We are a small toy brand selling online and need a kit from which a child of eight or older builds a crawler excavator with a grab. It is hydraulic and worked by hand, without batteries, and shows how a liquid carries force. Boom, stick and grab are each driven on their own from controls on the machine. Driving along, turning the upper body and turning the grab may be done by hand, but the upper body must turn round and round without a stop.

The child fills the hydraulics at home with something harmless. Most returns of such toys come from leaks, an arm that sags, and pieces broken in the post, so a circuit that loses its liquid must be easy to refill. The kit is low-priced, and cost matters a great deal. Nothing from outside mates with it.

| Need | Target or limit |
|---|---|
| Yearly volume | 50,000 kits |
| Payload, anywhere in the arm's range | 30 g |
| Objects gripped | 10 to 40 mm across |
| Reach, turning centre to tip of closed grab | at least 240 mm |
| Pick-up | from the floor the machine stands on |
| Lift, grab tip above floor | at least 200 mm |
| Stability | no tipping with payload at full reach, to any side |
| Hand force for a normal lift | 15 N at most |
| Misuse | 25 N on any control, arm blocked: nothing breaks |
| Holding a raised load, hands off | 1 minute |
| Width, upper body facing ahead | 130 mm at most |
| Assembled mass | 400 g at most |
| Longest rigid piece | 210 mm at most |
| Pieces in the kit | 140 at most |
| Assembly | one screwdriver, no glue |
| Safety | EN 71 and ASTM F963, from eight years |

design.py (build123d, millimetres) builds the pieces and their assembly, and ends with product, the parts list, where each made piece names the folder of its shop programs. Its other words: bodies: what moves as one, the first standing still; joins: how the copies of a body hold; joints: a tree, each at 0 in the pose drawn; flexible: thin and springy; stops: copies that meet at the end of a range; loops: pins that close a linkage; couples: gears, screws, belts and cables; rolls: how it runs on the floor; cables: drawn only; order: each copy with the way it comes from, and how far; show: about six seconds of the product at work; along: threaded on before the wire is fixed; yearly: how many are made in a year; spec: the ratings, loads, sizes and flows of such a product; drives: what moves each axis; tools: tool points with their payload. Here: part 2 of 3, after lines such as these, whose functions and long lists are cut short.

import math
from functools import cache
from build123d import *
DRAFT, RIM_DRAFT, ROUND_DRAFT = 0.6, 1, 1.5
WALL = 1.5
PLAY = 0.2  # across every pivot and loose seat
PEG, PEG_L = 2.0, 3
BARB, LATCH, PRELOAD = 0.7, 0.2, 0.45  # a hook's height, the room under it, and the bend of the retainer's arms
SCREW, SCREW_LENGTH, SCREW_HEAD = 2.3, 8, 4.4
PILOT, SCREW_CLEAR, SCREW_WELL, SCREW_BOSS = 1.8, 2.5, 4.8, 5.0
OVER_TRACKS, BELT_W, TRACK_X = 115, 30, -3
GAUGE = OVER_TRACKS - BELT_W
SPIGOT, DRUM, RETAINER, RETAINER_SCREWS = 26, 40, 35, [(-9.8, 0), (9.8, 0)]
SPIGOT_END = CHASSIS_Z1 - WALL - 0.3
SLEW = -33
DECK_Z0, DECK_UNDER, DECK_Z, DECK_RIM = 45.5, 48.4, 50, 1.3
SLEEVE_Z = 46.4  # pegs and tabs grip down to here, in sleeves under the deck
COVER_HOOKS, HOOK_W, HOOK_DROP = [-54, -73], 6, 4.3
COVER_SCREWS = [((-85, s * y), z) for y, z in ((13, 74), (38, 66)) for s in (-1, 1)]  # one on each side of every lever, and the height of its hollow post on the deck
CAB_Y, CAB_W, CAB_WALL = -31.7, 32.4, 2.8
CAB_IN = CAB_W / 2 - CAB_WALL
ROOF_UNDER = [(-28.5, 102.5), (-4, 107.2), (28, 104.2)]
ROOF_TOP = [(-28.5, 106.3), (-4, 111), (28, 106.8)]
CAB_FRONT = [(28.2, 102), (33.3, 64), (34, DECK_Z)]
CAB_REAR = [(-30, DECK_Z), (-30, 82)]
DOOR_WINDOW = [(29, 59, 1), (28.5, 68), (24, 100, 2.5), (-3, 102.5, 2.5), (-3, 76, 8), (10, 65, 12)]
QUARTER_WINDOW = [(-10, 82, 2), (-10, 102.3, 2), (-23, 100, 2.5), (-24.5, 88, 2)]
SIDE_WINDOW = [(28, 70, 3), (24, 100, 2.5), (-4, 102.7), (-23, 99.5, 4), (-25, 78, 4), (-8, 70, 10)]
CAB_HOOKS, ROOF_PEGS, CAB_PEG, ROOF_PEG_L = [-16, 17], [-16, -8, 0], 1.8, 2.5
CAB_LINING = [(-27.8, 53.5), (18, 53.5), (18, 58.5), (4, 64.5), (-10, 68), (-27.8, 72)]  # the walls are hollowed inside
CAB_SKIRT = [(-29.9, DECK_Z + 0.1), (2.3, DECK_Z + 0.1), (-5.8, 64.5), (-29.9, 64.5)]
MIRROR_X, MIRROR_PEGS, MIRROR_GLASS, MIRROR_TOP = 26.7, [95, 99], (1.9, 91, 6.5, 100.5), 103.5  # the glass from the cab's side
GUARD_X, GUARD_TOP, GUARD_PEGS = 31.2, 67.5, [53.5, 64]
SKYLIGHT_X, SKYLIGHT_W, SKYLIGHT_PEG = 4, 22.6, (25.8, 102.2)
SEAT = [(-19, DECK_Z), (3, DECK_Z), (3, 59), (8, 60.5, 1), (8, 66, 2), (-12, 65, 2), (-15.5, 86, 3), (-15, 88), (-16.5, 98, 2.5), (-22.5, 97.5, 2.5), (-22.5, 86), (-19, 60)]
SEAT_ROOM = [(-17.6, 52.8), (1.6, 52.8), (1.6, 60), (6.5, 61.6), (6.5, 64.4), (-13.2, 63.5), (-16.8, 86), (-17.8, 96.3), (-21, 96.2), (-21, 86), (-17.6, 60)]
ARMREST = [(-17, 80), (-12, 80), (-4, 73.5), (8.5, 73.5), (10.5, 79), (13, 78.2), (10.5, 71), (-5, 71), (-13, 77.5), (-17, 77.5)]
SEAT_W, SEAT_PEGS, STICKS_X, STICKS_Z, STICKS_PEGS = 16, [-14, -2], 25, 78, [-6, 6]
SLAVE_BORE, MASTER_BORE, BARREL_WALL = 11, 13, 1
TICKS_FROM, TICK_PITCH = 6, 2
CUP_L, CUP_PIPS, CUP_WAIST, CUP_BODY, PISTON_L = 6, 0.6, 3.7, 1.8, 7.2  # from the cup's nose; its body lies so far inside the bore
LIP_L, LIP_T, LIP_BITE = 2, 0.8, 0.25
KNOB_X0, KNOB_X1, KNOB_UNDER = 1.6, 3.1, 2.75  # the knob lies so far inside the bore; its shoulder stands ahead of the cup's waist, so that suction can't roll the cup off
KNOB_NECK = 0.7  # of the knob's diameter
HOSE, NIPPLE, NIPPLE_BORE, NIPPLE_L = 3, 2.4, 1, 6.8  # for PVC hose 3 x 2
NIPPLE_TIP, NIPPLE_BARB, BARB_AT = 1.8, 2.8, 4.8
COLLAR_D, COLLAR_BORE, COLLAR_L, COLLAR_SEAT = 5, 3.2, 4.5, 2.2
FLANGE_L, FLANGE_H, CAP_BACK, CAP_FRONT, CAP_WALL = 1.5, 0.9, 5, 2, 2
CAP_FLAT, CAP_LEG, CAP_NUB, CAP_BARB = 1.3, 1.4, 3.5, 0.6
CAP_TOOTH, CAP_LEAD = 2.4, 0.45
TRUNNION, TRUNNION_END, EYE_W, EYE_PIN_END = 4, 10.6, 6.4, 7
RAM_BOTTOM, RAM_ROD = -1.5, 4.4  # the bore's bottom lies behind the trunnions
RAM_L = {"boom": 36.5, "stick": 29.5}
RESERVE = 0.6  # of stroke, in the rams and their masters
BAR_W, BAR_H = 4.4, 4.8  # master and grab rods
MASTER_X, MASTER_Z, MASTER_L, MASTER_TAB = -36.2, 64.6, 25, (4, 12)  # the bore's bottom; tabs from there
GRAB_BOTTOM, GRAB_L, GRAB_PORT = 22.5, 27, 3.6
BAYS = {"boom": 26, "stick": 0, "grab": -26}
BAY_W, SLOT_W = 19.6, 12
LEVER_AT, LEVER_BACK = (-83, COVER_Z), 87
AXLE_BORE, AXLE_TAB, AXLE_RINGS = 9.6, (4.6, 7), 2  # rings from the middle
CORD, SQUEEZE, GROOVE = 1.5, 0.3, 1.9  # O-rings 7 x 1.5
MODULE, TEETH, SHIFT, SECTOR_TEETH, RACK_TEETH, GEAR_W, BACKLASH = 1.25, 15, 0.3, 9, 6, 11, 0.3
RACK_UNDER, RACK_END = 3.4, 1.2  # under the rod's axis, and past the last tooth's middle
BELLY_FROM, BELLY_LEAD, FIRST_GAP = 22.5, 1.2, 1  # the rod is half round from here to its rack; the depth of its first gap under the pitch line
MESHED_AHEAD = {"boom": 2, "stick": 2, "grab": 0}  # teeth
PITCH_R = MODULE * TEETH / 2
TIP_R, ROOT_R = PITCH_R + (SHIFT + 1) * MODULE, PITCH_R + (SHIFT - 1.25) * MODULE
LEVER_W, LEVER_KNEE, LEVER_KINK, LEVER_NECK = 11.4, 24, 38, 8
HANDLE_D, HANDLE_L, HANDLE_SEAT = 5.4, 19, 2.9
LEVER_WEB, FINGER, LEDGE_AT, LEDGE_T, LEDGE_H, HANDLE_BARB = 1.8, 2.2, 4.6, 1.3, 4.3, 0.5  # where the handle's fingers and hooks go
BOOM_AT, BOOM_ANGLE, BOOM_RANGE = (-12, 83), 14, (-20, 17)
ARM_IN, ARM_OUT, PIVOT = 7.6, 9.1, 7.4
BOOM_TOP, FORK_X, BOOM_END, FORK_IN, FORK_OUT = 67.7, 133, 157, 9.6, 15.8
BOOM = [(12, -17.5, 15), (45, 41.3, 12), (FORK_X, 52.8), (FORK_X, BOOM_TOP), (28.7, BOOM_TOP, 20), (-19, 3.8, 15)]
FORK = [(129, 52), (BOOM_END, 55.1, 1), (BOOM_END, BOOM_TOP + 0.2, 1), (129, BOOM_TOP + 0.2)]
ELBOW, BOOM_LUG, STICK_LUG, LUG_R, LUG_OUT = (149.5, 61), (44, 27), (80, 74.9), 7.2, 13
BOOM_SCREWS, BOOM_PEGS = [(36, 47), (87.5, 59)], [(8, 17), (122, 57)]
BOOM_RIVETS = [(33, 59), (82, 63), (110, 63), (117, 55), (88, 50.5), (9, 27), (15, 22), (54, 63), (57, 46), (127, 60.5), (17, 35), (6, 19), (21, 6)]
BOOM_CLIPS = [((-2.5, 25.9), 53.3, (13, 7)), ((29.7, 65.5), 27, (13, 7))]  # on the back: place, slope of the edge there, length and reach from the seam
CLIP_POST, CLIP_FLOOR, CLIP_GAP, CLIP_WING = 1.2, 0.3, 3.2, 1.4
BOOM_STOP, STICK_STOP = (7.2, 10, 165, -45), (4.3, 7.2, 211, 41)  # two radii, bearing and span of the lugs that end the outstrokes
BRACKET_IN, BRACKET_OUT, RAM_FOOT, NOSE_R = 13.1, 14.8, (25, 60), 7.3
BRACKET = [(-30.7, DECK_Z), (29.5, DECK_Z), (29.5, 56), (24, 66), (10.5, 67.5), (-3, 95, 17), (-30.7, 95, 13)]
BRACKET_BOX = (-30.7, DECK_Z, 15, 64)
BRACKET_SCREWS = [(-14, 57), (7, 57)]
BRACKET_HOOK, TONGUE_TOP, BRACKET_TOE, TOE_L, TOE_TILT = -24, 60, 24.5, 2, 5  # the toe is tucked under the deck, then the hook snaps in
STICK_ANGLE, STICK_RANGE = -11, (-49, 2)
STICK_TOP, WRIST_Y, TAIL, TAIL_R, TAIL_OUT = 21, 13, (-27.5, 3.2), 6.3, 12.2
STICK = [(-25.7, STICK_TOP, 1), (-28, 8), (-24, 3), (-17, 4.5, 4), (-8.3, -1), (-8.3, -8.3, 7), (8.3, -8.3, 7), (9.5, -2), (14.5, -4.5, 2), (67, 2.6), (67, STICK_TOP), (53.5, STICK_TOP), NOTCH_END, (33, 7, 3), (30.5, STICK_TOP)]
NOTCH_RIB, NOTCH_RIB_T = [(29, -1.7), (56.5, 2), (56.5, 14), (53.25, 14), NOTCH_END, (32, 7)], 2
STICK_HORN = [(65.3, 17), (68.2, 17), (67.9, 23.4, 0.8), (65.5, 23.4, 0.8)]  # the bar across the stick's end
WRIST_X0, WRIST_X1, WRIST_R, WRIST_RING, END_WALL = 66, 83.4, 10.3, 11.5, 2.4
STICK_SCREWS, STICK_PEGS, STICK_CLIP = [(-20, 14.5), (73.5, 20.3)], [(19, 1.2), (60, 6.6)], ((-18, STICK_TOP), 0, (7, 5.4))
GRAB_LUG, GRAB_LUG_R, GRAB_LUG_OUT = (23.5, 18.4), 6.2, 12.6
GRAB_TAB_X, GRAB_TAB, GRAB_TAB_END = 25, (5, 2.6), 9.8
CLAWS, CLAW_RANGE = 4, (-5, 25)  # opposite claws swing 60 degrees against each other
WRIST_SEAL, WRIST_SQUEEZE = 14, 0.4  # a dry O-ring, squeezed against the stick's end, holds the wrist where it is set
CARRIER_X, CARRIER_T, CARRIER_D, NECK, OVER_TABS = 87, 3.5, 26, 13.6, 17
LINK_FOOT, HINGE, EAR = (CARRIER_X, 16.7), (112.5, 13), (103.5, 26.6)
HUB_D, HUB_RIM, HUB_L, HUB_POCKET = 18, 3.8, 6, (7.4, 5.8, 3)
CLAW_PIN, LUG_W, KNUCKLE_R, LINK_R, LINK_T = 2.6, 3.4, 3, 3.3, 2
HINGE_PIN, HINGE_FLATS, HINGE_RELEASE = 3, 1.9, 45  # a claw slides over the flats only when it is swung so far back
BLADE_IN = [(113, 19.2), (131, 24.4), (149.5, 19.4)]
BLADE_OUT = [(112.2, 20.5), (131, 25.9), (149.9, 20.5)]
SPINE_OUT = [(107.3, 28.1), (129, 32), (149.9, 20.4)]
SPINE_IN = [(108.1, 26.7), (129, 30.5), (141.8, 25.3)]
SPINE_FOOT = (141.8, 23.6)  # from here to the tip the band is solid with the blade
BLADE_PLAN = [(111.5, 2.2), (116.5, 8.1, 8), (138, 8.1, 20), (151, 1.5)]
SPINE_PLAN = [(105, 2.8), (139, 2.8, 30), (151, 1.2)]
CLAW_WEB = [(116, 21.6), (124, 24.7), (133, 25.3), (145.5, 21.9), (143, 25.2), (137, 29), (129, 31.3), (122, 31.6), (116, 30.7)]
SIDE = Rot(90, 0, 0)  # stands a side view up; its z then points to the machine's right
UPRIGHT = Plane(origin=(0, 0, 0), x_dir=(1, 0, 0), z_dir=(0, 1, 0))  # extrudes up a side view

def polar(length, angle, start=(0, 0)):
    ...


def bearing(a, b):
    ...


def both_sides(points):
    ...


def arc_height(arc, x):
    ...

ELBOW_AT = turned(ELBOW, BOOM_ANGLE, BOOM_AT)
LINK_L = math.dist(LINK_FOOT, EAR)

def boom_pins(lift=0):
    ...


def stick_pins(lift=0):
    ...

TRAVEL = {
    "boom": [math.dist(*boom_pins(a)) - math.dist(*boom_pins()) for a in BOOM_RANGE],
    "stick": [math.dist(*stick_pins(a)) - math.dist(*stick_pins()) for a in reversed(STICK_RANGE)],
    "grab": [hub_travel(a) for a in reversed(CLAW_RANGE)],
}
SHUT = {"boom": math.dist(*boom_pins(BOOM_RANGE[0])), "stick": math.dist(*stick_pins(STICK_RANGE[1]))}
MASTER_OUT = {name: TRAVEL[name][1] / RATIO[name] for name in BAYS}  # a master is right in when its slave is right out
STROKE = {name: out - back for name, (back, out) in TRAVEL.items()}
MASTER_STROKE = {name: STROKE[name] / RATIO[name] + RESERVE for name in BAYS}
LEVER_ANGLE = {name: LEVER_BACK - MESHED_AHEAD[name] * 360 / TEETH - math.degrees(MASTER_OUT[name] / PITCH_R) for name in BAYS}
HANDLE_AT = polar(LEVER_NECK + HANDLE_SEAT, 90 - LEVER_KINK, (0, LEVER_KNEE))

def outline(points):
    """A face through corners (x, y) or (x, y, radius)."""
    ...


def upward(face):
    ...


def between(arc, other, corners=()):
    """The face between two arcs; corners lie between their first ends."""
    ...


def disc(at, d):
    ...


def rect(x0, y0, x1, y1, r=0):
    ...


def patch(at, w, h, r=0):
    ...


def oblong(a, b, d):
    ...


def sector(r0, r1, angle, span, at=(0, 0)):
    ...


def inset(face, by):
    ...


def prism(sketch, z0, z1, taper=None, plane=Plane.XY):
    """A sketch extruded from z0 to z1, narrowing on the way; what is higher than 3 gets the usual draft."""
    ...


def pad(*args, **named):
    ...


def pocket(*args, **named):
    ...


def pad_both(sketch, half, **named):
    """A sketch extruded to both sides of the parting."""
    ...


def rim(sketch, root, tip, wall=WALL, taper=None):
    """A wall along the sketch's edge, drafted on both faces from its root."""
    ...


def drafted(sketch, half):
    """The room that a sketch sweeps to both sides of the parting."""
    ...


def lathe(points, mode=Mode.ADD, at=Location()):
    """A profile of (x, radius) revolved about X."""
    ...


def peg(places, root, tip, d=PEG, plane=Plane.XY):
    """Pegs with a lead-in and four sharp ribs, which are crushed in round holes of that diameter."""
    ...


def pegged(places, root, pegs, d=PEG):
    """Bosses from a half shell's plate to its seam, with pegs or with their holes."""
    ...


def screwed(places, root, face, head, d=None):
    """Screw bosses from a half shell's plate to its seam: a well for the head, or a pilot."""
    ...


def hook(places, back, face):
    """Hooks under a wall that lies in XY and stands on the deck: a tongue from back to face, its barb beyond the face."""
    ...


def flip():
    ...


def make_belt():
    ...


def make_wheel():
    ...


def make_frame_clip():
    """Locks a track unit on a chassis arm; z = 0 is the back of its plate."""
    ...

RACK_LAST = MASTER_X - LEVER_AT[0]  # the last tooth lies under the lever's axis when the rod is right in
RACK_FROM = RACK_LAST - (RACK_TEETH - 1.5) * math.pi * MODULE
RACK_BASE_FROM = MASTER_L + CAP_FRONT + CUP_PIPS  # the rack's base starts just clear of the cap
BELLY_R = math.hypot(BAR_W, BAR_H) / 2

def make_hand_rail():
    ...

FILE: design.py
# ---- cab
def cab_wall(windows, flipped):
    """z = 0 is the middle of the wall, +z its outside."""
    top = [(x, z - 0.15) for x, z in ROOF_UNDER]
    half, corners = CAB_WALL / 2, [top[2], *CAB_FRONT, *CAB_REAR, top[0]]
    shape = upward(Face(Wire([Edge.make_three_point_arc(*top), *(Edge.make_line(a, b) for a, b in zip(corners, corners[1:]))])))
    with BuildPart() as wall:
        pad_both(shape, half)
        pocket([outline(w) for w in windows], -half, half)
        if len(windows) > 1:
            # door seam, handle and step, skirt behind the door, holes for the mirror
            pocket([oblong(a, b, 0.7) for a, b in (((-6.5, 103), (-6.5, 68)), ((-6.5, 68), (2, 53)), ((2, 53), (27, 53)))], half, half - 0.3)
            pad(oblong((-3, 67), (2, 64), 1.6), half, half + 0.6)
            pocket(rect(20, 54.2, 28, 57, 0.8), half, half - 0.4)
            pad(outline(CAB_SKIRT), half, half + 0.6, 35)
            pocket([disc((MIRROR_X, z), CAB_PEG) for z in MIRROR_PEGS], half, -half)
        pad(outline([(30.8, DECK_Z + 0.1), (33.8, DECK_Z + 0.1), (33.6, 54.5), (30.8, 54.5)]), half, half + 0.4, 20)  # foot of the front pillar
        pocket(outline(CAB_LINING), -half, half - 1.6)
        hook(CAB_HOOKS, 0, -half)
        pocket([disc(at, CAB_PEG) for at in (SKYLIGHT_PEG, *((GUARD_X, z) for z in GUARD_PEGS))], -half, half - 0.9)
        for x in ROOF_PEGS:
            peg([(x, 0)], arc_height(ROOF_UNDER, x) - 0.5, arc_height(ROOF_UNDER, x) + ROOF_PEG_L, CAB_PEG, UPRIGHT)
        if flipped:
            flip()
    return wall.part


def make_cab_wall_right():
    return cab_wall([DOOR_WINDOW, QUARTER_WINDOW], False)


def make_cab_wall_left():
    return cab_wall([SIDE_WINDOW], True)


def make_cab_roof():
    half, (x0, z0), (x1, _) = CAB_W / 2 + 0.3, ROOF_UNDER[0], ROOF_UNDER[2]
    across = lambda sketch, w: prism(sketch, -w, w, 0, Plane.XZ)[0]
    with BuildPart() as roof:
        add(across(between(ROOF_UNDER, ROOF_TOP), half))
        fillet(roof.edges().filter_by(Axis.Y).group_by(Axis.X)[0].sort_by(Axis.Z)[-1], 2.5)
        add(prism(rect(x0 + 0.05, -half + 0.05, x1 - 0.05, half - 0.05, 1), z0, z0 + 12, 2), mode=Mode.INTERSECT)
        ceiling = across(between([(x, z - 1) for x, z in ROOF_UNDER], [(x, z - 1.8) for x, z in ROOF_TOP]), half)
        add(ceiling & prism(rect(x0 + 2.5, -CAB_IN + 0.8, SKYLIGHT_X - 1.8, CAB_IN - 0.8), z0, z0 + 10)[0], mode=Mode.SUBTRACT)
        pocket(rect(SKYLIGHT_X - 0.2, -SKYLIGHT_W / 2 - 0.2, x1 + 5, SKYLIGHT_W / 2 + 0.2, 1), z0 + 10, z0)
        for x in ROOF_PEGS:
            pocket([disc((x, s * (CAB_IN + CAB_WALL / 2)), CAB_PEG) for s in (-1, 1)], z0, arc_height(ROOF_UNDER, x) + ROOF_PEG_L, 0)
    return roof.part


def make_skylight():
    """The light panel in the roof, with the header over the windscreen; z across the cab."""
    (x, z), front = SKYLIGHT_PEG, ROOF_TOP[2][0] - 0.2
    top = [(a, arc_height(ROOF_TOP, a) - 0.1) for a in (SKYLIGHT_X, 16, front)]
    with BuildPart() as skylight:
        pad_both(between(top, [(a, b - 1.7) for a, b in top]), SKYLIGHT_W / 2)
        pad_both(rect(front - 1.8, z, front, top[2][1] - 0.3), SKYLIGHT_W / 2)
        pad_both(outline([(x - 2, z - 1.8), (front + 0.5, z - 1.8), (front + 0.1, z + 1.9), (x - 2, z + 1.9)]), CAB_IN - 0.05)
        pad_both(outline([(front - 1, z - 0.5), (front + 1, z - 0.5, 0.4), (front + 0.7, z + 4.8, 0.8), (front - 1.5, z + 5)]), 4)
        for s in (-1, 1):
            peg([SKYLIGHT_PEG], s * (CAB_IN - 0.1), s * (CAB_IN + 1.7), CAB_PEG)
    return skylight.part


def make_window_guard():
    """x across the cab, z forward."""
    half = CAB_IN - 0.05
    with BuildPart() as guard:
        pad_both(rect(-half, DECK_Z + 0.05, half, GUARD_TOP), 1.2)
        opening = [(half - 1.6, GUARD_TOP - 2.2, 0.8), (half - 2, 58, 4), (half - 5.5, 52.6, 2)]
        pocket(outline([*opening, *((-p[0], *p[1:]) for p in reversed(opening))]), -1.2, 1.2)
        for s in (-1, 1):
            peg([(z, 0) for z in GUARD_PEGS], s * (half - 0.1), s * (CAB_IN + 1.7), CAB_PEG, Plane.YZ)
    return guard.part


def make_mirror():
    """Hangs on the right front pillar; x out from the cab's side, z rearward."""
    middle = (MIRROR_GLASS[0] + MIRROR_GLASS[2]) / 2
    with BuildPart() as part:
        pad_both(rect(*MIRROR_GLASS, 1.6), 0.9)
        pad_both(rect(0, MIRROR_PEGS[0] - 1.4, 1.1, MIRROR_TOP), 1.1)
        pad_both(patch((1.5, MIRROR_PEGS[0]), 2, 1.2), 0.6)
        pad_both(outline([(0.5, MIRROR_TOP - 0.1), (middle + 0.6, MIRROR_TOP - 0.1, 2.2), (middle + 0.6, MIRROR_GLASS[3] - 1), (middle - 0.6, MIRROR_GLASS[3] - 1), (middle - 0.6, MIRROR_TOP - 1.3, 1), (0.5, MIRROR_TOP - 1.3)]), 0.6)
        peg([(z, 0) for z in MIRROR_PEGS], 0.5, 0.2 - CAB_WALL, CAB_PEG, Plane.YZ)
    return part.part


def make_seat():
    shape = outline(SEAT)
    with BuildPart() as seat:
        pad_both(shape, SEAT_W / 2)
        for s in (-1, 1):
            pocket(outline(SEAT_ROOM), s * SEAT_W / 2, s * 0.7)
        pad_both(outline(ARMREST), SEAT_W / 2 + 3)
        peg([(x, 0) for x in SEAT_PEGS], DECK_Z + 0.5, SLEEVE_Z - 0.5, plane=UPRIGHT)
    return seat.part


def make_control_sticks():
    """Two travel sticks and two pedals; x across the cab, z forward."""
    with BuildPart() as sticks:
        pad_both(rect(-9, DECK_Z, 9, DECK_Z + 2.5), 1.3)
        for s in (-1, 1):
            pad_both(rect(s * 1.1, DECK_Z + 1, s * 2.7, STICKS_Z), 0.9)
            pad_both(rect(s * 0.7, STICKS_Z - 1.5, s * 8.7, STICKS_Z + 1.5, 0.8), 1.3)
            pad_both(outline([(s * 4.3, DECK_Z + 1), (s * 4.3, DECK_Z + 9), (s * 6.5, DECK_Z + 9), (s * 6.5, DECK_Z + 6), (s * 8.5, DECK_Z + 6), (s * 8.5, DECK_Z + 1)]), 1)
        peg([(x, 0) for x in STICKS_PEGS], DECK_Z, SLEEVE_Z - 0.5, plane=UPRIGHT)
    return sticks.part


# ---- cylinders
def flange(bore, x0, x1, grow=0.0, flats_across=False):
    """The barrel's flange; its flats keep the cap from turning."""
    r = bore / 2 + BARREL_WALL + grow
    flats = prism(disc((0, 0), 2 * (r + FLANGE_H)), x0 - 1, x1, 0, Plane.YZ)[0] & drafted(rect(x0, -r - (2 if flats_across else 0.25), x1 + 1, r + (2 if flats_across else 0.25)), 12)
    return flats & prism(patch((x0, 0), 10, 30), -r - 0.2, r + 0.2, 0)[0] if flats_across else flats


def barrel(bore, length, flats_across=False):
    """A side view; x = 0 is the bottom of the bore, which is polished and without draft for the seal. Its mouth leads the cup's lips in."""
    r = bore / 2 + BARREL_WALL
    lathe([(-WALL - 0.2, 0), (0.2 - WALL, r - 0.8), (-0.5, r), (length, r), (length, bore / 2 + 2 * LIP_BITE), (length - 1.3, bore / 2), (0, bore / 2), (0, 0)])
    add(flange(bore, length - FLANGE_L, length, 0, flats_across).cut(*prism(disc((0, 0), 2 * r - 0.6), 0, length, 0, Plane.YZ)))
    # the scale to fill it by, engraved in the steel
    for k, x in enumerate(range(TICKS_FROM, int(length) - CAP_BACK - 1, TICK_PITCH)):
        pad_both(rect(x - 0.25, r - 0.6, x + 0.25, r + 0.15), 1.2 if k % 2 else 2)


def nipple(at, wall):
    """A barbed hose nipple that stands on the outside of a wall, along the x of its place, with the ribbed seat of its collar; its tip enters the slack hose."""
    peg([(0, 0)], 0.3 - wall, COLLAR_SEAT, COLLAR_BORE, Plane(at * Plane.YZ.location))
    lathe([(0, 0), (0, NIPPLE / 2), (BARB_AT - 0.05, NIPPLE / 2), (BARB_AT, NIPPLE_BARB / 2), (BARB_AT + 0.2, NIPPLE_BARB / 2), (NIPPLE_L, NIPPLE_TIP / 2), (NIPPLE_L, 0)], at=at)
    add(prism(disc((0, 0), NIPPLE_BORE), NIPPLE_L, -wall - 0.3, DRAFT / 2, Plane.YZ)[0].moved(at), mode=Mode.SUBTRACT)


def make_hose_collar():
    """Pushed along the hose over the barb and on to the nipple's seat; a pull on the hose wedges it against the barb. z = 0 is its wide end."""
    r = COLLAR_BORE / 2
    with BuildPart() as collar:
        lathe([(0, r + 0.3), (0.6, r), (COLLAR_L, r), (COLLAR_L, COLLAR_D / 2 - 0.06), (0, COLLAR_D / 2)], at=Rot(0, -90, 0))
    return collar.part


def side_port(bore):
    return Pos(0.9, bore / 2 + BARREL_WALL) * Rot(0, 0, 90)


def end_port(up=0):
    return Pos(-WALL - 0.2, up) * Rot(0, 0, 180)


def ram_barrel(name, port, wall):
    with BuildPart() as part:
        barrel(SLAVE_BORE, RAM_L[name])
        for s in (-1, 1):
            pad(disc((-RAM_BOTTOM, 0), TRUNNION + 1.6), s * (SLAVE_BORE / 2 + 0.1), s * (ARM_IN - 0.2))
            pad(disc((-RAM_BOTTOM, 0), TRUNNION), s * (ARM_IN - 0.2), s * TRUNNION_END)
        nipple(port, wall)
    return part.part


def make_boom_barrel():
    return ram_barrel("boom", side_port(SLAVE_BORE), BARREL_WALL)


def make_stick_barrel():
    return ram_barrel("stick", end_port(), WALL + 0.2)


def make_grab_barrel():
    with BuildPart() as part:
        barrel(MASTER_BORE, GRAB_L, True)
        for s in (-1, 1):
            pad(patch((GRAB_TAB_X - GRAB_BOTTOM, 0), *GRAB_TAB), s * (MASTER_BORE / 2 + 0.2), s * GRAB_TAB_END)
        nipple(end_port(GRAB_PORT), WALL + 0.2)
    return part.part


def make_master_barrel():
    with BuildPart() as part:
        barrel(MASTER_BORE, MASTER_L)
        for s in (-1, 1):
            pad(rect(MASTER_TAB[0], -1, MASTER_TAB[1], 1), s * (MASTER_BORE / 2 + 0.2), s * (BAY_W / 2 + 1.6))
        nipple(side_port(MASTER_BORE), BARREL_WALL)
    return part.part


def cap_half(bore, guide):
    """Two of these snap together round a barrel's flange and guide the rod; x = 0 is the barrel's mouth."""
    r = bore / 2 + BARREL_WALL
    flat = r + CAP_FLAT
    with BuildPart() as cap:
        pad(disc((0, 0), 2 * (r + CAP_WALL)), -CAP_BACK - 1, CAP_FRONT + 1, 0, Plane.YZ)
        add(prism(rect(-CAP_BACK, 0.08 - flat, CAP_FRONT, flat), 0, 12), mode=Mode.INTERSECT)
        pocket(disc((0, 0), 2 * r + PLAY), -CAP_BACK, -1, 0, Plane.YZ)
        add(flange(bore, -FLANGE_L - 0.2, 0.5, 0.1) & drafted(rect(-3, -12, 0.1, 12), 12), mode=Mode.SUBTRACT)
        pocket(disc((0, 0), guide), -1, CAP_FRONT, 0, Plane.YZ)
        # a pointed tooth and a flared notch pull the halves into line against the push of the loops
        tooth = [(0.9, 0), (0.9, 1 - CAP_TOOTH), (0.9 - CAP_LEAD, -CAP_TOOTH)]
        notch = [(1 + CAP_LEAD, 0), (1, CAP_LEAD), (1, CAP_TOOTH + 0.1)]
        across = lambda half, at: outline([*((at + y, z) for y, z in half), *((at - y, z) for y, z in reversed(half))])
        pad(across(tooth, r - 1.4), 0.2, CAP_FRONT - 0.1, 0, Plane.YZ)
        pocket(across(notch, 1.4 - r), -0.1, CAP_FRONT + 0.1, 0, Plane.YZ)
        # a loop on one side catches the other half's nub
        pad([rect(x, flat - 0.3, x + CAP_LEG - 0.1, flat + 1) for x in (0.1 - CAP_BACK, CAP_FRONT - CAP_LEG)], 0, 2.8)
        loop = outline([(flat, 0), (flat + 1, 0), (flat + 1, -CAP_NUB), (flat + 1.25, -CAP_NUB - 2.3), (flat + 0.8, -CAP_NUB - 2.3), (flat + 0.03, -CAP_NUB - 1.1)])
        add(prism(loop, -CAP_BACK, CAP_FRONT, 0, Plane.YZ)[0] & prism(rect(0.1 - CAP_BACK, 0, CAP_FRONT - 0.1, 20), 0, -8)[0])
        pocket(rect(CAP_LEG - CAP_BACK, flat - 0.2, CAP_FRONT - CAP_LEG, flat + 2), 0, -CAP_NUB - LATCH)
        pad(rect(CAP_LEG + 0.15 - CAP_BACK, -flat - CAP_BARB, CAP_FRONT - CAP_LEG - 0.15, 0.5 - flat), 0, CAP_NUB)
    return cap.part


def make_small_cap_half():
    return cap_half(SLAVE_BORE, math.hypot(RAM_ROD, 1.6) + PLAY)


def make_large_cap_half():
    return cap_half(MASTER_BORE, math.hypot(BAR_W, BAR_H) + PLAY)


def cross(x0, x1, w):
    pad_both(rect(x0, -w / 2, x1, w / 2), 0.8)
    pad_both(rect(x0, -0.8, x1, 0.8), w / 2)


def knob(bore):
    """The outline, as (x, radius), of the knob on which a cup snaps."""
    r = bore / 2 - KNOB_UNDER
    return [(KNOB_X0, 0), (KNOB_X0 + 0.05, r - 0.9), (KNOB_X0 + 1.2, r), (KNOB_X1 - 0.05, r)]


def piston_cup(bore):
    """Closed in front, so that no seam of the rod meets the water. Pressure spreads its front lip and suction its rear one;
    two pips at z = 0 keep the port open."""
    r, body, neck = bore / 2, bore / 2 - CUP_BODY, KNOB_NECK * (bore / 2 - KNOB_UNDER)
    lip = [(0.8, body), (0.8, body + 0.4), (LIP_L, r + LIP_BITE - LIP_T - 0.1), (LIP_L, r + LIP_BITE - 0.1), (LIP_L - 0.3, r + LIP_BITE)]
    outside = [(CUP_PIPS, 0), (CUP_PIPS, body - 0.05), *((CUP_WAIST - x, y) for x, y in lip), (CUP_WAIST, r - 0.35), *((CUP_WAIST + x, y) for x, y in reversed(lip)), (CUP_L, body - 0.05)]
    with BuildPart() as cup:
        lathe([*outside, (CUP_L, neck + 0.5), (CUP_L - 0.7, neck), (KNOB_X1, neck), *reversed(knob(bore))], at=Rot(0, -90, 0))
        pad([patch((s * 1.9, 0), 1.4, 1.4) for s in (-1, 1)], CUP_PIPS, 0, 10)
    return cup.part


def make_small_piston_seal():
    return piston_cup(SLAVE_BORE)


def make_large_piston_seal():
    return piston_cup(MASTER_BORE)


def piston(bore, reach):
    """The cup's knob, a guide disc behind the cup, and four ribs that meet the cap when it is right out; x = 0 is the cup's nose."""
    r, neck = bore / 2 - 0.1, KNOB_NECK * (bore / 2 - KNOB_UNDER)
    lathe([*knob(bore), (KNOB_X1, 0)])
    cross(KNOB_X1 - 0.5, CUP_L + 0.5, 2 * math.sqrt(neck**2 - 0.8**2))
    lathe([(CUP_L, 0), (CUP_L + 0.07, r), (PISTON_L - 0.07, r), (PISTON_L, 0)])
    cross(PISTON_L - 0.5, reach, bore - 1.4)


def ram_rod(name):
    eye, collar = SHUT[name] - RAM_BOTTOM, RAM_L[name] + CAP_FRONT
    with BuildPart() as rod:
        piston(SLAVE_BORE, RAM_L[name] - STROKE[name] - RESERVE)
        cross(PISTON_L - 0.5, eye - 5, RAM_ROD)
        pad(outline([(eye - 7.3, -RAM_ROD / 2), (eye + 2.6, -RAM_ROD / 2, 2), (eye + 2.6, RAM_ROD / 2, 2), (eye - 7.3, RAM_ROD / 2)]), -EYE_W / 2, EYE_W / 2, 0, Plane.XZ)
        pad_both(rect(collar, -EYE_W / 2, collar + 2.2, EYE_W / 2), RAM_ROD / 2)  # meets the cap when the rod is right in
        pad(disc((eye, 0), TRUNNION), -EYE_PIN_END, EYE_PIN_END, 0, Plane.XZ)
    return rod.part


def make_boom_rod():
    return ram_rod("boom")


def make_stick_rod():
    return ram_rod("stick")


GRAB_PISTON = GRAB_BOTTOM - TRAVEL["grab"][0]
PRONG_W, PRONG_H, PRONG_BARB = 3.4, 3, 0.6


def make_grab_rod():
    shoulder, catch = HINGE[0] - HUB_L - GRAB_PISTON, HINGE[0] - HUB_POCKET[2] - GRAB_PISTON + LATCH
    with BuildPart() as rod:
        piston(MASTER_BORE, GRAB_L - STROKE["grab"])
        pad_both(rect(PISTON_L - 0.5, -BAR_W / 2, shoulder, BAR_W / 2), BAR_H / 2)
        for s in (-1, 1):
            pocket(rect(GRAB_L - 9, -0.9, shoulder + 1, 0.9), s * BAR_H / 2, s * 0.9)
        # split end that snaps into the hub
        w = PRONG_W / 2
        pad_both(outline(both_sides([(shoulder - 1, w), (catch, w), (catch, w + PRONG_BARB), (catch + 0.4, w + PRONG_BARB), (catch + 2.2, w - 0.4)])), PRONG_H / 2)
        pocket(rect(shoulder - 7, -0.6, catch + 3, 0.6), -PRONG_H / 2, PRONG_H / 2)
    return rod.part


def make_master_rod():
    """Piston and rack in one."""
    end, line = RACK_LAST + RACK_END, LEVER_AT[1] - PITCH_R - SHIFT * MODULE - MASTER_Z
    pitch, round_root = math.pi * MODULE, 0.4 * MODULE
    wide = lambda z: pitch / 4 + BACKLASH / 2 + (z - line) * math.tan(math.radians(20))
    gap = lambda root: outline([(wide(root), root, round_root), (wide(BAR_H), BAR_H), (-wide(BAR_H), BAR_H), (-wide(root), root, round_root)])
    rack = lambda start: rect(start, -GEAR_W / 2, end, GEAR_W / 2, 1)
    with BuildPart() as rod:
        piston(MASTER_BORE, MASTER_L - MASTER_STROKE["boom"])
        pad_both(rect(PISTON_L - 0.5, -BAR_W / 2, RACK_FROM + 0.5, BAR_W / 2), BAR_H / 2)
        pocket(rect(PISTON_L + 1, -0.8, BELLY_FROM, 0.8), -BAR_H / 2, BAR_H / 2 - WALL)
        # the belly fills the cap's round guide and carries the lever's force under the first gap, which only a tooth's tip enters
        add(Solid.revolve(outline([(BELLY_FROM, 0), (BELLY_FROM, -BAR_W / 2), (BELLY_FROM + BELLY_LEAD, -BELLY_R), (RACK_FROM, -BELLY_R), (RACK_FROM, 0)]), 180, Axis.X))
        pad(rack(RACK_FROM), 0, line + MODULE)
        pad(rack(RACK_BASE_FROM), 0, -RACK_UNDER)
        for k in range(-1, RACK_TEETH):
            depth = FIRST_GAP if k == RACK_TEETH - 1 else 1.25 * MODULE
            pocket(gap(line - depth).moved(Pos(RACK_LAST - (k + 0.5) * pitch, 0)), -GEAR_W, GEAR_W, 0, Plane.XZ)
    return rod.part


def o_ring(middle):
    with BuildPart() as ring:
        Torus(middle / 2, CORD / 2)
    return ring.part


def make_small_o_ring():
    return o_ring(AXLE_BORE - CORD + SQUEEZE)


def make_wrist_o_ring():
    return o_ring(WRIST_SEAL + CORD)


def tooth():
    """An involute tooth along +x, shifted outward, with a round root."""
    base = PITCH_R * math.cos(math.radians(20))
    involute = lambda r: math.degrees(math.tan(a := math.acos(min(base / r, 1))) - a)
    half = lambda r: (90 + math.degrees(2 * SHIFT * math.tan(math.radians(20)))) / TEETH + involute(PITCH_R) - involute(r)
    side = [polar(ROOT_R - 0.2, 170 / TEETH), polar(ROOT_R + 0.1, half(base) + 1.2), *(polar(r, half(r)) for r in (base, (base + TIP_R) / 2, TIP_R))]
    other = [(x, -y) for x, y in side]
    flanks = [Edge.make_three_point_arc(*p[k:k + 3]) for p in (side, other) for k in (0, 2)]
    return upward(Face(Wire([*flanks, Edge.make_line(side[0], other[0]), Edge.make_line(side[4], other[4])])))

def make_lever():
    """The arm along +y; the pinion sector, lies opposite."""
    half, way = LEVER_W / 2, 90 - LEVER_KINK
    knee = math.tan(math.radians(LEVER_KINK / 2))

    def arm(neck, w):
        end = polar(neck, way, (0, LEVER_KNEE))
        return outline([(5.8, 4), (3.7, 11), (3.2, LEVER_KNEE - 3.2 * knee), polar(w, way - 90, end), polar(w, way + 90, end), (-3.2, LEVER_KNEE + 3.2 * knee), (-3.7, 11), (-5.8, 4)])

    slot = lambda depth: rect(LEVER_NECK - depth, -(FINGER + PLAY) / 2, LEVER_NECK + 1, (FINGER + PLAY) / 2).rotate(Axis.Z, way).moved(Pos(0, LEVER_KNEE))
    with BuildPart() as lever:
        pad_both(arm(LEVER_NECK, HANDLE_D / 2), half, taper=ROUND_DRAFT)
        # hollow sides; at the end, slots for the handle's fingers and a ledge for its hooks
        for s in (-1, 1):
            pocket(inset(arm(LEVER_NECK - LEDGE_AT, 3.05), LEDGE_T), s * half, s * LEVER_WEB / 2, ROUND_DRAFT)
            pocket(slot(LEDGE_AT + LEDGE_T + 0.5), s * half, s * LEDGE_H)
            pocket(slot(LEDGE_AT), s * LEDGE_H, s * LEVER_WEB / 2)
        pad_both(disc((0, 0), 2 * ROOT_R), half)
        pad_both([tooth().rotate(Axis.Z, -90 - LEVER_BACK + (k - 0.5) * 360 / TEETH) for k in range(SECTOR_TEETH)], GEAR_W / 2)
        # timing marks: with the rod right in, the grab's lever is meshed with the first uppermost, the others with the second
        for s in (-1, 1):
            pocket([disc(polar(ROOT_R - 1.5, 90 - LEVER_BACK + n * 360 / TEETH), 1) for n in sorted(set(MESHED_AHEAD.values()))], s * half, s * (half - 0.3))
        # bore for the axle and its rings, with a lead-in
        bore = [(0, AXLE_BORE / 2 - 0.02), (half - 1.2, AXLE_BORE / 2 + 0.03), (half, AXLE_BORE / 2 + 0.5), (half, 0)]
        lathe([*bore, *((-x, r) for x, r in reversed(bore[1:]))], Mode.SUBTRACT, Rot(0, -90, 0))
    return lever.part


def make_lever_axle():
    """Stands still on its tabs; two dry O-rings in its grooves rub in the lever's bore and hold the lever where it is left."""
    land, seat = (AXLE_BORE - PLAY) / 2, AXLE_BORE / 2 - CORD + SQUEEZE
    a, b, half, end = AXLE_RINGS - GROOVE / 2, AXLE_RINGS + GROOVE / 2, LEVER_W / 2, SLOT_W / 2 + 1.8
    section = [(a - 0.05, land), (a, seat), (b, seat), (b + 0.05, land), (half - 0.8, land), (half, land - 0.4), (half, 0)]
    with BuildPart() as axle:
        lathe([*section, *((-x, r) for x, r in reversed(section))], at=Rot(0, -90, 0))
        for s in (-1, 1):
            pad(patch((0, 0), *AXLE_TAB), s * half, s * end)
            pocket(patch((0, 0), AXLE_TAB[0] - 2.2, AXLE_TAB[1] - 2.4, 1), s * end, s * 0.8)
    return axle.part


def make_handle():
    """Along x; toward -y two fingers straddle the lever's web and carry the hand's force, and two hooks catch behind its ledges."""
    r, face = HANDLE_D / 2, LEDGE_H + 0.1
    catch = -HANDLE_SEAT - LEDGE_AT - LEDGE_T - LATCH
    finger = [(LEVER_WEB / 2 + 0.1, -2), (LEVER_WEB / 2 + 0.1, -6.2), (LEVER_WEB / 2 + 0.5, -6.8), (3.3, -6.8), (3.3, -2)]
    leg = [(face, -2), (face, catch), (face - HANDLE_BARB, catch), (face - HANDLE_BARB, catch - 0.4), (face + 0.3, catch - 1.6), (face + 1, catch - 1.6), (face + 1, -2)]
    with BuildPart() as handle:
        lathe([(-HANDLE_L / 2, 0), (-HANDLE_L / 2, r, 1), (HANDLE_L / 2, r, 1), (HANDLE_L / 2, 0)])
        pad_both(rect(-LEVER_W / 2, -HANDLE_SEAT, LEVER_W / 2, 0), r - 0.5)
        pad_both([outline([(s * x, y) for x, y in points]) for points in (finger, leg) for s in (-1, 1)], FINGER / 2)
    return handle.part


# ---- arm
def plate(shape, inner, outer):
    """A half shell's side, with a bevelled edge."""
    pad(shape, inner, outer - 0.7)
    pad(shape, outer - 0.7, outer, 45)


def lug(at, r, inner, outer):
    """A hollow round lug with a blind seat for a trunnion."""
    pad(disc(at, 2 * r), ARM_IN, outer - 0.7, ROUND_DRAFT)
    pad(disc(at, 2 * r - 0.5), outer - 0.7, outer, 40)
    pocket(disc(at, 2 * r - 3), ARM_IN, outer - WALL, ROUND_DRAFT)
    pad(disc(at, TRUNNION + 2.8), outer - WALL, inner, ROUND_DRAFT)
    pocket(disc(at, TRUNNION + PLAY + 0.1), inner, outer - WALL - 0.3)
    pocket(patch((0, 0), 0.9, 2 * r - 3).rotate(Axis.Z, 35).moved(Pos(*at)), outer, outer - 0.3)


def clip_room(at, slope, size):
    """The room under and beside one round-cornered wing of a hose clip; two lips keep the hose in."""
    (length, reach), low, high = size, CLIP_FLOOR, CLIP_FLOOR + CLIP_GAP
    lips = CLIP_POST + CLIP_GAP
    section = [(low, CLIP_POST), (low, lips - 0.7), (low + 0.2, lips), (low - 0.1, ARM_IN), (high + 2, ARM_IN), (high + 2, reach), (high + 0.1, reach), (high - 0.2, lips), (high, lips - 0.7), (high, CLIP_POST)]
    corners = prism(rect(-length / 2 - 0.3, -reach - 0.5, length / 2 + 0.3, -lips), low + 1, high + 2, 0, UPRIGHT)[0].cut(*prism(patch((0, 0), length + 0.1, 2 * reach + 0.1, min(2, reach - lips)), low, high + 3, 0, UPRIGHT))
    return prism(outline(section), -length / 2 - 0.3, length / 2 + 0.3, 0, Plane.YZ)[0].fuse(corners).moved(Pos(*at) * Rot(0, 0, slope))


def hose_clip(at, slope, size):
    """Half of a T-shaped clip, whose post stands at the seam."""
    pad(rect(-size[0] / 2, -2, size[0] / 2, CLIP_FLOOR + CLIP_GAP + CLIP_WING).moved(Pos(*at) * Rot(0, 0, slope)), ARM_IN, 0)
    add(clip_room(at, slope, size), mode=Mode.SUBTRACT)


def pivot_eye(lug):
    pad(disc((0, 0), PIVOT + 3.2), ARM_IN, 0, ROUND_DRAFT)
    pocket(disc((0, 0), PIVOT + PLAY + 0.16), 0, ARM_IN)
    pocket(disc((0, 0), PIVOT + PLAY + 0.2), ARM_IN, ARM_OUT)
    pad(sector(*lug), ARM_OUT, ARM_OUT + 2.8)


def stop(pivot, lug, end, root):
    """The block that the next link's lug meets when that link stands at the end angle."""
    r0, r1, angle, span = lug
    face, back = angle + end, angle + end - 0.6 * span
    pad(outline([polar(r, a, pivot) for r, a in ((r0 - 0.8, face), (r1, face), (r1, back), (r0 - 0.8, back))]), root, FORK_IN)


def boom_half(left):
    shape = outline(BOOM)
    ears = [outline([(33, 24), polar(LUG_R - 0.3, -95, BOOM_LUG), polar(LUG_R - 0.3, 10, BOOM_LUG), (47, 42)]),
            outline([(STICK_LUG[0] - 9, BOOM_TOP - 1), (STICK_LUG[0] + 10, BOOM_TOP - 1), polar(LUG_R - 0.2, 20, STICK_LUG), polar(LUG_R - 0.2, 160, STICK_LUG)])]
    jog = outline([(129, ARM_IN), (FORK_X + 2, ARM_IN), (FORK_X + 4, FORK_IN), (160, FORK_IN), (160, FORK_OUT), (FORK_X + 4.5, FORK_OUT, 3), (129, ARM_OUT - 0.7)])
    with BuildPart() as boom:
        plate(shape, ARM_IN, ARM_OUT)
        rim(shape, ARM_IN, 0, taper=RIM_DRAFT)
        # openings for the boom cylinder's head and the stick cylinder's cap
        pocket([disc(polar(3, -110, BOOM_LUG), 27), rect(100, BOOM_TOP - 2.5, FORK_X + 1, BOOM_TOP + 1)], 0, ARM_IN)
        pad(ears, ARM_IN, ARM_OUT - 0.3)
        for at in (BOOM_LUG, STICK_LUG):
            lug(at, LUG_R, ARM_IN, LUG_OUT)
        # fork, whose bosses meet inside the stick's eye
        add(prism(outline(FORK), ARM_IN, FORK_OUT + 1)[0] & prism(jog, -40, -70, 0, Plane.XZ)[0])
        room = outline([(FORK_X + 0.3, 54), (BOOM_END - 1.4, 56.4), (BOOM_END - 1.4, BOOM_TOP - 1.3), (FORK_X + 0.3, BOOM_TOP - 1.3)])
        add(prism(room, ARM_IN, FORK_OUT - WALL)[0] & prism(outline([(129.6, 7), (160, 7), (160, FORK_OUT), (FORK_X + 6.7, FORK_OUT)]), -40, -70, 0, Plane.XZ)[0], mode=Mode.SUBTRACT)
        screwed([ELBOW], FORK_OUT - WALL, FORK_OUT, left, PIVOT + 0.1)
        stop(ELBOW, STICK_STOP, STICK_ANGLE + STICK_RANGE[0] - BOOM_ANGLE, FORK_OUT - WALL)
        pivot_eye(BOOM_STOP)
        screwed(BOOM_SCREWS, ARM_IN, ARM_OUT, left)
        pegged(BOOM_PEGS, ARM_IN, left)
        # rivet heads and weld seams
        pad([disc(at, 1.4) for at in BOOM_RIVETS], ARM_OUT, ARM_OUT + 0.4, 30)
        pocket([oblong((44, 65.2), (112, 65.2), 0.8), oblong((113, 64), (121, 54.5), 0.8), oblong((4, 30), (24, 10), 0.8)], ARM_OUT, ARM_OUT - 0.3)
        for clip in BOOM_CLIPS:
            hose_clip(*clip)
        if left:
            flip()
    return boom.part


def make_boom_right():
    return boom_half(False)


def make_boom_left():
    return boom_half(True)


def wrist(points):
    return Solid.revolve(outline(points), 180, Axis.X).moved(Pos(0, WRIST_Y))


def stick_half(left):
    shape, bore = outline(STICK), WRIST_R - WALL
    ring, neck = WRIST_X1 - END_WALL, (NECK + PLAY) / 2
    with BuildPart() as stick:
        plate(shape, ARM_IN, ARM_OUT)
        rim(shape, ARM_IN, 0, taper=RIM_DRAFT)
        # openings for the rod's eye, the grab cylinder with its hose, and its rod
        pocket([disc(TAIL, 16), rect(-4, 8, 56, STICK_TOP + 2), rect(30, 5, 56, 9)], 0, ARM_IN)
        lug(TAIL, TAIL_R, EYE_W / 2 + 0.2, TAIL_OUT)
        # a rib inside carries the grab's load past the notch's corner; it is hollowed for the cylinder's cap
        cap_r, cap_end = MASTER_BORE / 2 + BARREL_WALL + CAP_WALL + PLAY, GRAB_BOTTOM + GRAB_L + CAP_FRONT + 0.5
        cap_room = wrist([(GRAB_BOTTOM, 0), (GRAB_BOTTOM, cap_r), (cap_end, cap_r, 0.7), (cap_end, 0)])
        add(prism(outline(NOTCH_RIB), ARM_IN, ARM_IN - NOTCH_RIB_T)[0].cut(cap_room))
        # lug and socket that hold the grab cylinder's tab
        socket = patch((GRAB_TAB_X, WRIST_Y), GRAB_TAB[0] + 3.4, GRAB_TAB[1] + 3.4, 2)
        pad(disc(GRAB_LUG, 2 * GRAB_LUG_R), ARM_IN, GRAB_LUG_OUT - 0.7, ROUND_DRAFT)
        pad(disc(GRAB_LUG, 2 * GRAB_LUG_R - 0.5), GRAB_LUG_OUT - 0.7, GRAB_LUG_OUT, 40)
        pad(socket, ARM_OUT, GRAB_TAB_END + 1.4, 10)
        pocket(patch((GRAB_TAB_X, WRIST_Y), GRAB_TAB[0] + PLAY, GRAB_TAB[1] + PLAY), ARM_IN, GRAB_TAB_END + 0.1)
        pocket(patch((GRAB_LUG[0], GRAB_LUG[1] + 0.8), 8, 6.4, 2.6), ARM_IN, GRAB_LUG_OUT - WALL, ROUND_DRAFT)
        # round end that shuts on the carrier's neck
        add(wrist([(WRIST_X0 - 0.4, 0), (WRIST_X0 + 0.2, WRIST_RING), (WRIST_X0 + 2.4, WRIST_RING), (WRIST_X0 + 3.4, WRIST_R), (ring - 2, WRIST_R), (WRIST_X1 - 0.2, WRIST_RING - 0.3), (WRIST_X1, neck), (WRIST_X1, 0)]))
        pad(rect(WRIST_X0 + 1, WRIST_Y + 6, ring, WRIST_Y + WRIST_RING - 0.2), 0, 5.5)
        pad(outline(STICK_HORN), 0, ARM_OUT + 0.2)
        add(wrist([(WRIST_X0 - 2, 0), (WRIST_X0 - 2, 4), (WRIST_X0 + WALL, 4), (WRIST_X0 + WALL + 0.25, bore), (ring - 0.1, bore), (ring, neck), (WRIST_X1, neck), (WRIST_X1, 0)]), mode=Mode.SUBTRACT)
        pivot_eye(STICK_STOP)
        screwed(STICK_SCREWS[:1], ARM_IN, ARM_OUT, left)
        add(prism(disc(STICK_SCREWS[1], SCREW_WELL + 2.4 if left else SCREW_BOSS), 9, 0)[0] & wrist([(WRIST_X0, 0), (WRIST_X0, WRIST_R - 0.3), (ring, WRIST_R - 0.3), (ring, 0)]))
        if left:
            pocket(disc(STICK_SCREWS[1], SCREW_WELL + 0.2), WRIST_R, 2.5)
            pocket(disc(STICK_SCREWS[1], SCREW_CLEAR), 0, 2.5)
        else:
            pad(disc(STICK_SCREWS[1], SCREW_BOSS), 0, 8)
            pocket(disc(STICK_SCREWS[1], PILOT + 0.1), 0, 6.3)
        pegged(STICK_PEGS, ARM_IN, left)
        # grooves
        pocket([oblong((-14, 17.5), (14, 17.5), 0.9), oblong((-2, 12.4), (24, 5), 0.9), oblong((30, 2), (52, 4.6), 1.2), oblong((57, 16.5), (63, 16.5), 0.8)], ARM_OUT, ARM_OUT - 0.3)
        hose_clip(*STICK_CLIP)
        if left:
            flip()
    return stick.part


def make_stick_right():
    return stick_half(False)


def make_stick_left():
    return stick_half(True)


def bracket(left):
    shape = outline(BRACKET)
    with BuildPart() as part:
        plate(shape, BRACKET_IN, BRACKET_OUT)
        rim(shape, BRACKET_IN, FORK_IN)
        rim(rect(*BRACKET_BOX), BRACKET_IN, 0)
        pad(rect(BRACKET_BOX[0], BRACKET_BOX[3] - 1, BRACKET_BOX[0] + WALL, 69), BRACKET_IN, 0)
        # nose, in which the boom cylinder's rod turns
        pad(disc(RAM_FOOT, 2 * NOSE_R), BRACKET_IN, BRACKET_OUT)
        rim(disc(RAM_FOOT, 2 * NOSE_R), BRACKET_IN, EYE_W / 2 + 0.2, taper=ROUND_DRAFT)
        pad(disc(RAM_FOOT, TRUNNION + 3), BRACKET_IN, EYE_W / 2 + 0.2, ROUND_DRAFT)
        pocket(disc(RAM_FOOT, TRUNNION + PLAY + 0.1), EYE_W / 2, BRACKET_IN - 0.3)
        pocket(rect(RAM_FOOT[0] + 4.5, RAM_FOOT[1] - 2, RAM_FOOT[0] + 9, RAM_FOOT[1] + 2), 0, 8.5)
        pad(rect(BRACKET_BOX[2] - 1, DECK_Z, BRACKET[1][0], DECK_Z + WALL), BRACKET_IN, 0)
        screwed([BOOM_AT], BRACKET_IN, BRACKET_OUT, left, PIVOT + 0.1)
        stop(BOOM_AT, BOOM_STOP, BOOM_ANGLE + BOOM_RANGE[1], BRACKET_IN)
        screwed(BRACKET_SCREWS, BRACKET_IN, BRACKET_OUT, left)
        # a hook on a tongue at the rear, a rigid toe at the front
        pocket(patch((BRACKET_HOOK, DECK_Z), HOOK_W + 2, 4), 0, BRACKET_IN)
        hook([BRACKET_HOOK], BRACKET_IN, BRACKET_OUT)
        pocket([rect(BRACKET_HOOK + s * HOOK_W / 2, DECK_Z - 1, BRACKET_HOOK + s * (HOOK_W / 2 + 1), TONGUE_TOP) for s in (-1, 1)], BRACKET_IN, BRACKET_OUT)
        heel, instep, catch, sole = BRACKET_TOE - HOOK_W / 2, BRACKET_TOE + HOOK_W / 2, DECK_UNDER - LATCH, DECK_Z - HOOK_DROP
        pad(outline([(heel, DECK_Z + 1), (heel, sole), (instep + TOE_L, sole), (instep + TOE_L, catch), (instep, catch), (instep, DECK_Z + 1)]), BRACKET_IN, BRACKET_OUT)
        pocket([oblong((x, 58), (x, 66), 0.9) for x in (-8, -5, -2, 1)], BRACKET_OUT, BRACKET_OUT - 0.3)
        if left:
            flip()
    return part.part


def make_bracket_right():
    return bracket(False)


def make_bracket_left():
    return bracket(True)


# ---- grab; carrier and hub have the wrist axis along z, and the first claw toward +y
def stations(solids):
    return [s.rotate(Axis.Z, 360 * k / CLAWS) for k in range(CLAWS) for s in solids]


TABS_Z = WRIST_X1 - END_WALL - 0.1 - CARRIER_X
TAB_WINDOWS = [rect(-2.4, s * (NECK / 2 - 0.6), 2.4, s * (OVER_TABS / 2 + 0.2)) for s in (-1, 1)]


def make_carrier():
    """z = 0 is the back of its disc, where the links' pins lie."""
    r = LINK_FOOT[1]
    with BuildPart() as carrier:
        pad(disc((0, 0), CARRIER_D), 0, CARRIER_T - 0.5)
        pad(disc((0, 0), CARRIER_D), CARRIER_T - 0.5, CARRIER_T, 45)
        # skirt round the wrist O-ring, and ribs behind it
        skirt = WRIST_X1 + 0.05 - CARRIER_X
        lathe([(0, CARRIER_D / 2 - 0.6), (skirt, WRIST_RING - 0.2), (skirt, WRIST_RING - 1.7), (0, WRIST_RING - 1.8)], at=Rot(0, -90, 0))
        pad([rect(NECK / 2 - 0.3, -0.6, WRIST_RING - 1.2, 0.6).rotate(Axis.Z, a) for a in range(0, 360, 60)], 0, skirt + CORD - WRIST_SQUEEZE - 0.05)
        # neck with two tabs behind the stick's end wall
        pad(disc((0, 0), NECK + 0.5), 0, skirt, 3)
        pad(disc((0, 0), NECK), skirt, TABS_Z, 0)
        pad(disc((0, 0), NECK), TABS_Z, TABS_Z - 2, 5)
        add(prism(disc((0, 0), OVER_TABS), TABS_Z, TABS_Z - 2, 5)[0] & prism(patch((0, 0), 4.4, 20), TABS_Z, TABS_Z - 2, 5)[0])
        pocket(TAB_WINDOWS, CARRIER_T, TABS_Z)  # windows in the disc, through which the tabs are moulded
        pocket(patch((0, 0), 8.2, 8.2, 0.8), CARRIER_T, TABS_Z - 0.4)
        pocket(patch((0, 0), BAR_W + 0.3, BAR_H + 0.3), TABS_Z - 0.4, TABS_Z - 2)
        ear = outline([(CARRIER_D / 2 - 1, 0), (CARRIER_D / 2 - 1, 3), (r + 3, 3, 2.9), (r + 3, -3, 2.9), (CARRIER_D / 2 + 0.2, -3, 1)])
        add(stations([*prism(ear, -LUG_W / 2, LUG_W / 2, 0, Plane.YZ), *prism(disc((r, 0), CLAW_PIN), -LUG_W / 2 - LINK_T + 0.8, LUG_W / 2 + LINK_T - 0.8, 0, Plane.YZ)]))
    return carrier.part


def make_hub():
    """z = 0 is its face, where the claws' pins lie."""
    r, (w, h, deep) = HINGE[1], HUB_POCKET
    with BuildPart() as hub:
        pad(disc((0, 0), HUB_D), 0, -HUB_RIM, 3)
        pocket(disc((0, 0), HUB_D - 3), -HUB_RIM, -WALL, 3)
        pad(patch((0, 0), w + 2.6, h + 2.6, 1), -WALL, -deep - WALL, 3)
        pad(patch((0, 0), PRONG_W + 3, PRONG_H + 3), -deep, -HUB_L, ROUND_DRAFT)
        pocket(patch((0, 0), w, h), 0, -deep, ROUND_DRAFT)
        pocket(patch((0, 0), PRONG_W + 0.3, PRONG_H + 0.3), -HUB_L, -deep, RIM_DRAFT)
        cheek = outline([(HUB_D / 2 - 1, 0), (r - 3, 0), (r - 3, 3, 2.4), (r + 3, 3, 2.9), (r + 3, -3, 2.9), (HUB_D / 2 - 1, -3)])
        pin = (disc((0, 0), HINGE_PIN) & patch((0, 0), 5, HINGE_FLATS)).face().rotate(Axis.Z, -HINGE_RELEASE).moved(Pos(r, 0))
        gap = LUG_W / 2 + 0.15
        add(stations([*prism(cheek, gap, gap + WALL, 0, Plane.YZ), *prism(cheek, -gap, -gap - WALL, 0, Plane.YZ), *prism(pin, -gap, gap, 0, Plane.YZ)]))
    return hub.part


def make_claw():
    """x along the stick and y from the wrist axis, as it stands open."""
    (x, y), throat = HINGE, HINGE_FLATS + PLAY
    arm = outline([(x - KNUCKLE_R + 0.4, y), (x + KNUCKLE_R - 0.4, y), (x + 3.2, 21.3), (x - 1, 22.5), polar(2, 20, EAR), polar(2.6, 215, EAR), (x - 3.5, 19)])
    in_plan = lambda plan: prism(outline(both_sides(plan)), 0, -40, 0, Plane.XZ)[0]
    with BuildPart() as claw:
        # blade, straight across so that it leaves a two-part mould
        pad_both(between(BLADE_IN, BLADE_OUT), 8.5, taper=ROUND_DRAFT)
        add(in_plan(BLADE_PLAN), mode=Mode.INTERSECT)
        # spine: back band, web and rib
        add(prism(between(SPINE_OUT[::-1], SPINE_IN[::-1], [SPINE_FOOT]), -3, 3, 0)[0] & in_plan(SPINE_PLAN))
        pad_both(outline(CLAW_WEB), 0.8)
        pad_both(rect(131, 25.3, 132.2, 30.8), 2.2)
        # arm with the ear's pins and the open knuckle for the hub's pin
        pad_both([arm, disc(HINGE, 2 * KNUCKLE_R), disc(EAR, 6), oblong(EAR, (108.6, 27.8), 2.6)], LUG_W / 2)
        pad_both(disc(EAR, CLAW_PIN), LUG_W / 2 + LINK_T - 0.8, taper=0)
        mouth = outline([(x - throat / 2, y), (x - throat / 2, y - 2.2), (x - 1.5, y - 3.2), (x + 1.5, y - 3.2), (x + throat / 2, y - 2.2), (x + throat / 2, y)])
        pocket([disc(HINGE, HINGE_PIN + PLAY), mouth], -LUG_W / 2, LUG_W / 2, 0)
    return claw.part


def make_link_half():
    """Two of these, pressed together, take the pins of carrier and claw; z = 0 is their seam."""
    inner, end = LUG_W / 2 + 0.1, LINK_L / 2
    with BuildPart() as link:
        pad([disc((-end, 0), 2 * LINK_R), disc((end, 0), 2 * LINK_R), rect(-end, -2.2, end, 2.2)], inner, inner + LINK_T)
        pad(rect(-end + 4.3, -2.2, end - 4.3, 2.2), inner, 0)
        pocket([disc((s * end, 0), CLAW_PIN + PLAY) for s in (-1, 1)], inner, inner + LINK_T - 0.8)
        peg([(-2.8, 0)], 0, -2.4)
        pocket(disc((2.8, 0), PEG), 0, 2.7)
    return link.part


def make_screw():
    with BuildPart() as screw:
        r = SCREW / 2
        lathe([(-SCREW_LENGTH, 0), (-SCREW_LENGTH, 0.25), (1.84 - SCREW_LENGTH, r), (0, r), (0, SCREW_HEAD / 2), (1.1, SCREW_HEAD / 2), (1.9, 1.45), (1.9, 0)], at=Rot(0, -90, 0))
        pocket([patch((0, 0), 2.4, 0.5), patch((0, 0), 0.5, 2.4)], 1.9, 0.9)
    return screw.part


# ---- places
UPPER = Rot(0, 0, SLEW)


def along(at, angle, y=0):
    """A frame in the upper body at (x, z), its x rising by angle."""
    return UPPER * Pos(at[0], y, at[1]) * Rot(0, -angle, 0)


ON_BOOM, ON_STICK = along(BOOM_AT, BOOM_ANGLE), along(ELBOW_AT, STICK_ANGLE)
ON_WRIST = ON_STICK * Pos(0, 0, WRIST_Y)
FACING = Plane(origin=(0, 0, 0), x_dir=(0, 1, 0), z_dir=(1, 0, 0)).location  # z forward, y up
CLAW_PLACES = [ON_WRIST * Rot(360 * k / CLAWS, 0, 0) * SIDE for k in range(CLAWS)]
LINK_PLACE = Pos((LINK_FOOT[0] + EAR[0]) / 2, (LINK_FOOT[1] + EAR[1]) / 2) * Rot(0, 0, bearing(LINK_FOOT, EAR))
TRACKS = [Pos(TRACK_X, s * GAUGE / 2, 0) * SIDE for s in (-1, 1)]
# each cylinder at the bottom of its bore, and how far its piston stands from there
BARRELS = {name: along(pins[0], bearing(*pins)) * Pos(RAM_BOTTOM, 0, 0) for name, pins in (("boom", boom_pins()), ("stick", stick_pins()))}
BARRELS["grab"] = ON_WRIST * Pos(GRAB_BOTTOM, 0, 0)
PISTONS = {name: place * Pos(-TRAVEL[name][0], 0, 0) for name, place in BARRELS.items()}
MASTERS = {name: UPPER * Pos(MASTER_X, y, MASTER_Z) * Rot(0, 0, 180) for name, y in BAYS.items()}
MASTER_PISTONS = {name: place * Pos(MASTER_OUT[name], 0, 0) for name, place in MASTERS.items()}
LEVERS = {name: along(LEVER_AT, LEVER_ANGLE[name], y) * SIDE for name, y in BAYS.items()}
LEVER_AXLES = [along(LEVER_AT, 0, y) * SIDE for y in BAYS.values()]
ON_LEVER = Plane(origin=(*HANDLE_AT, 0), x_dir=(0, 0, 1), z_dir=(*polar(1, 180 - LEVER_KINK), 0)).location
ON_AXIS = Rot(0, 90, 0)  # lays a round piece along a cylinder or a nipple
LEVER_RINGS = [place * Pos(0, 0, s * AXLE_RINGS) for place in LEVER_AXLES for s in (1, -1)]
MASTER_PORTS = {name: place * SIDE * side_port(MASTER_BORE) for name, place in MASTERS.items()}
SLAVE_PORTS = {name: BARRELS[name] * SIDE * port for name, port in (("boom", side_port(SLAVE_BORE)), ("stick", end_port()), ("grab", end_port(GRAB_PORT)))}
SMALL_CAPS = [BARRELS[name] * Pos(RAM_L[name], 0, 0) * Rot(a, 0, 0) for name in ("boom", "stick") for a in (90, 270)]
LARGE_CAPS = [*(place * Pos(MASTER_L, 0, 0) * Rot(a, 0, 0) for place in MASTERS.values() for a in (270, 90)), *(BARRELS["grab"] * Pos(GRAB_L, 0, 0) * Rot(a, 0, 0) for a in (0, 180))]
FROM_LEFT = lambda frame, at, seat=WALL: frame * SIDE * Pos(*at, -seat) * Rot(180, 0, 0)
SCREWS = [
    *(UPPER * Pos(*at, SPIGOT_END - 1.6) * Rot(180, 0, 0) for at in RETAINER_SCREWS),
    *(FROM_LEFT(UPPER, at) for at in (BOOM_AT, *BRACKET_SCREWS)),
    *(FROM_LEFT(ON_BOOM, at) for at in (ELBOW, *BOOM_SCREWS)),
    FROM_LEFT(ON_STICK, STICK_SCREWS[0]),
    FROM_LEFT(ON_STICK, STICK_SCREWS[1], 2.5),
    *(UPPER * Pos(*at, top - WALL) * Rot(180, 0, 0) for at, top in COVER_SCREWS),
]

if __name__ == "__main__":
    belt, wheel, clip, hand_rail, lever, axle, handle = make_belt(), make_wheel(), make_frame_clip(), make_hand_rail(), make_lever(), make_lever_axle(), make_handle()
    master_barrel, master_rod, small_cap, large_cap = make_master_barrel(), make_master_rod(), make_small_cap_half(), make_large_cap_half()
    small_cup, large_cup, ring, collar = make_small_piston_seal(), make_large_piston_seal(), make_small_o_ring(), make_hose_collar()
    claw, link, screw = make_claw(), make_link_half(), make_screw()
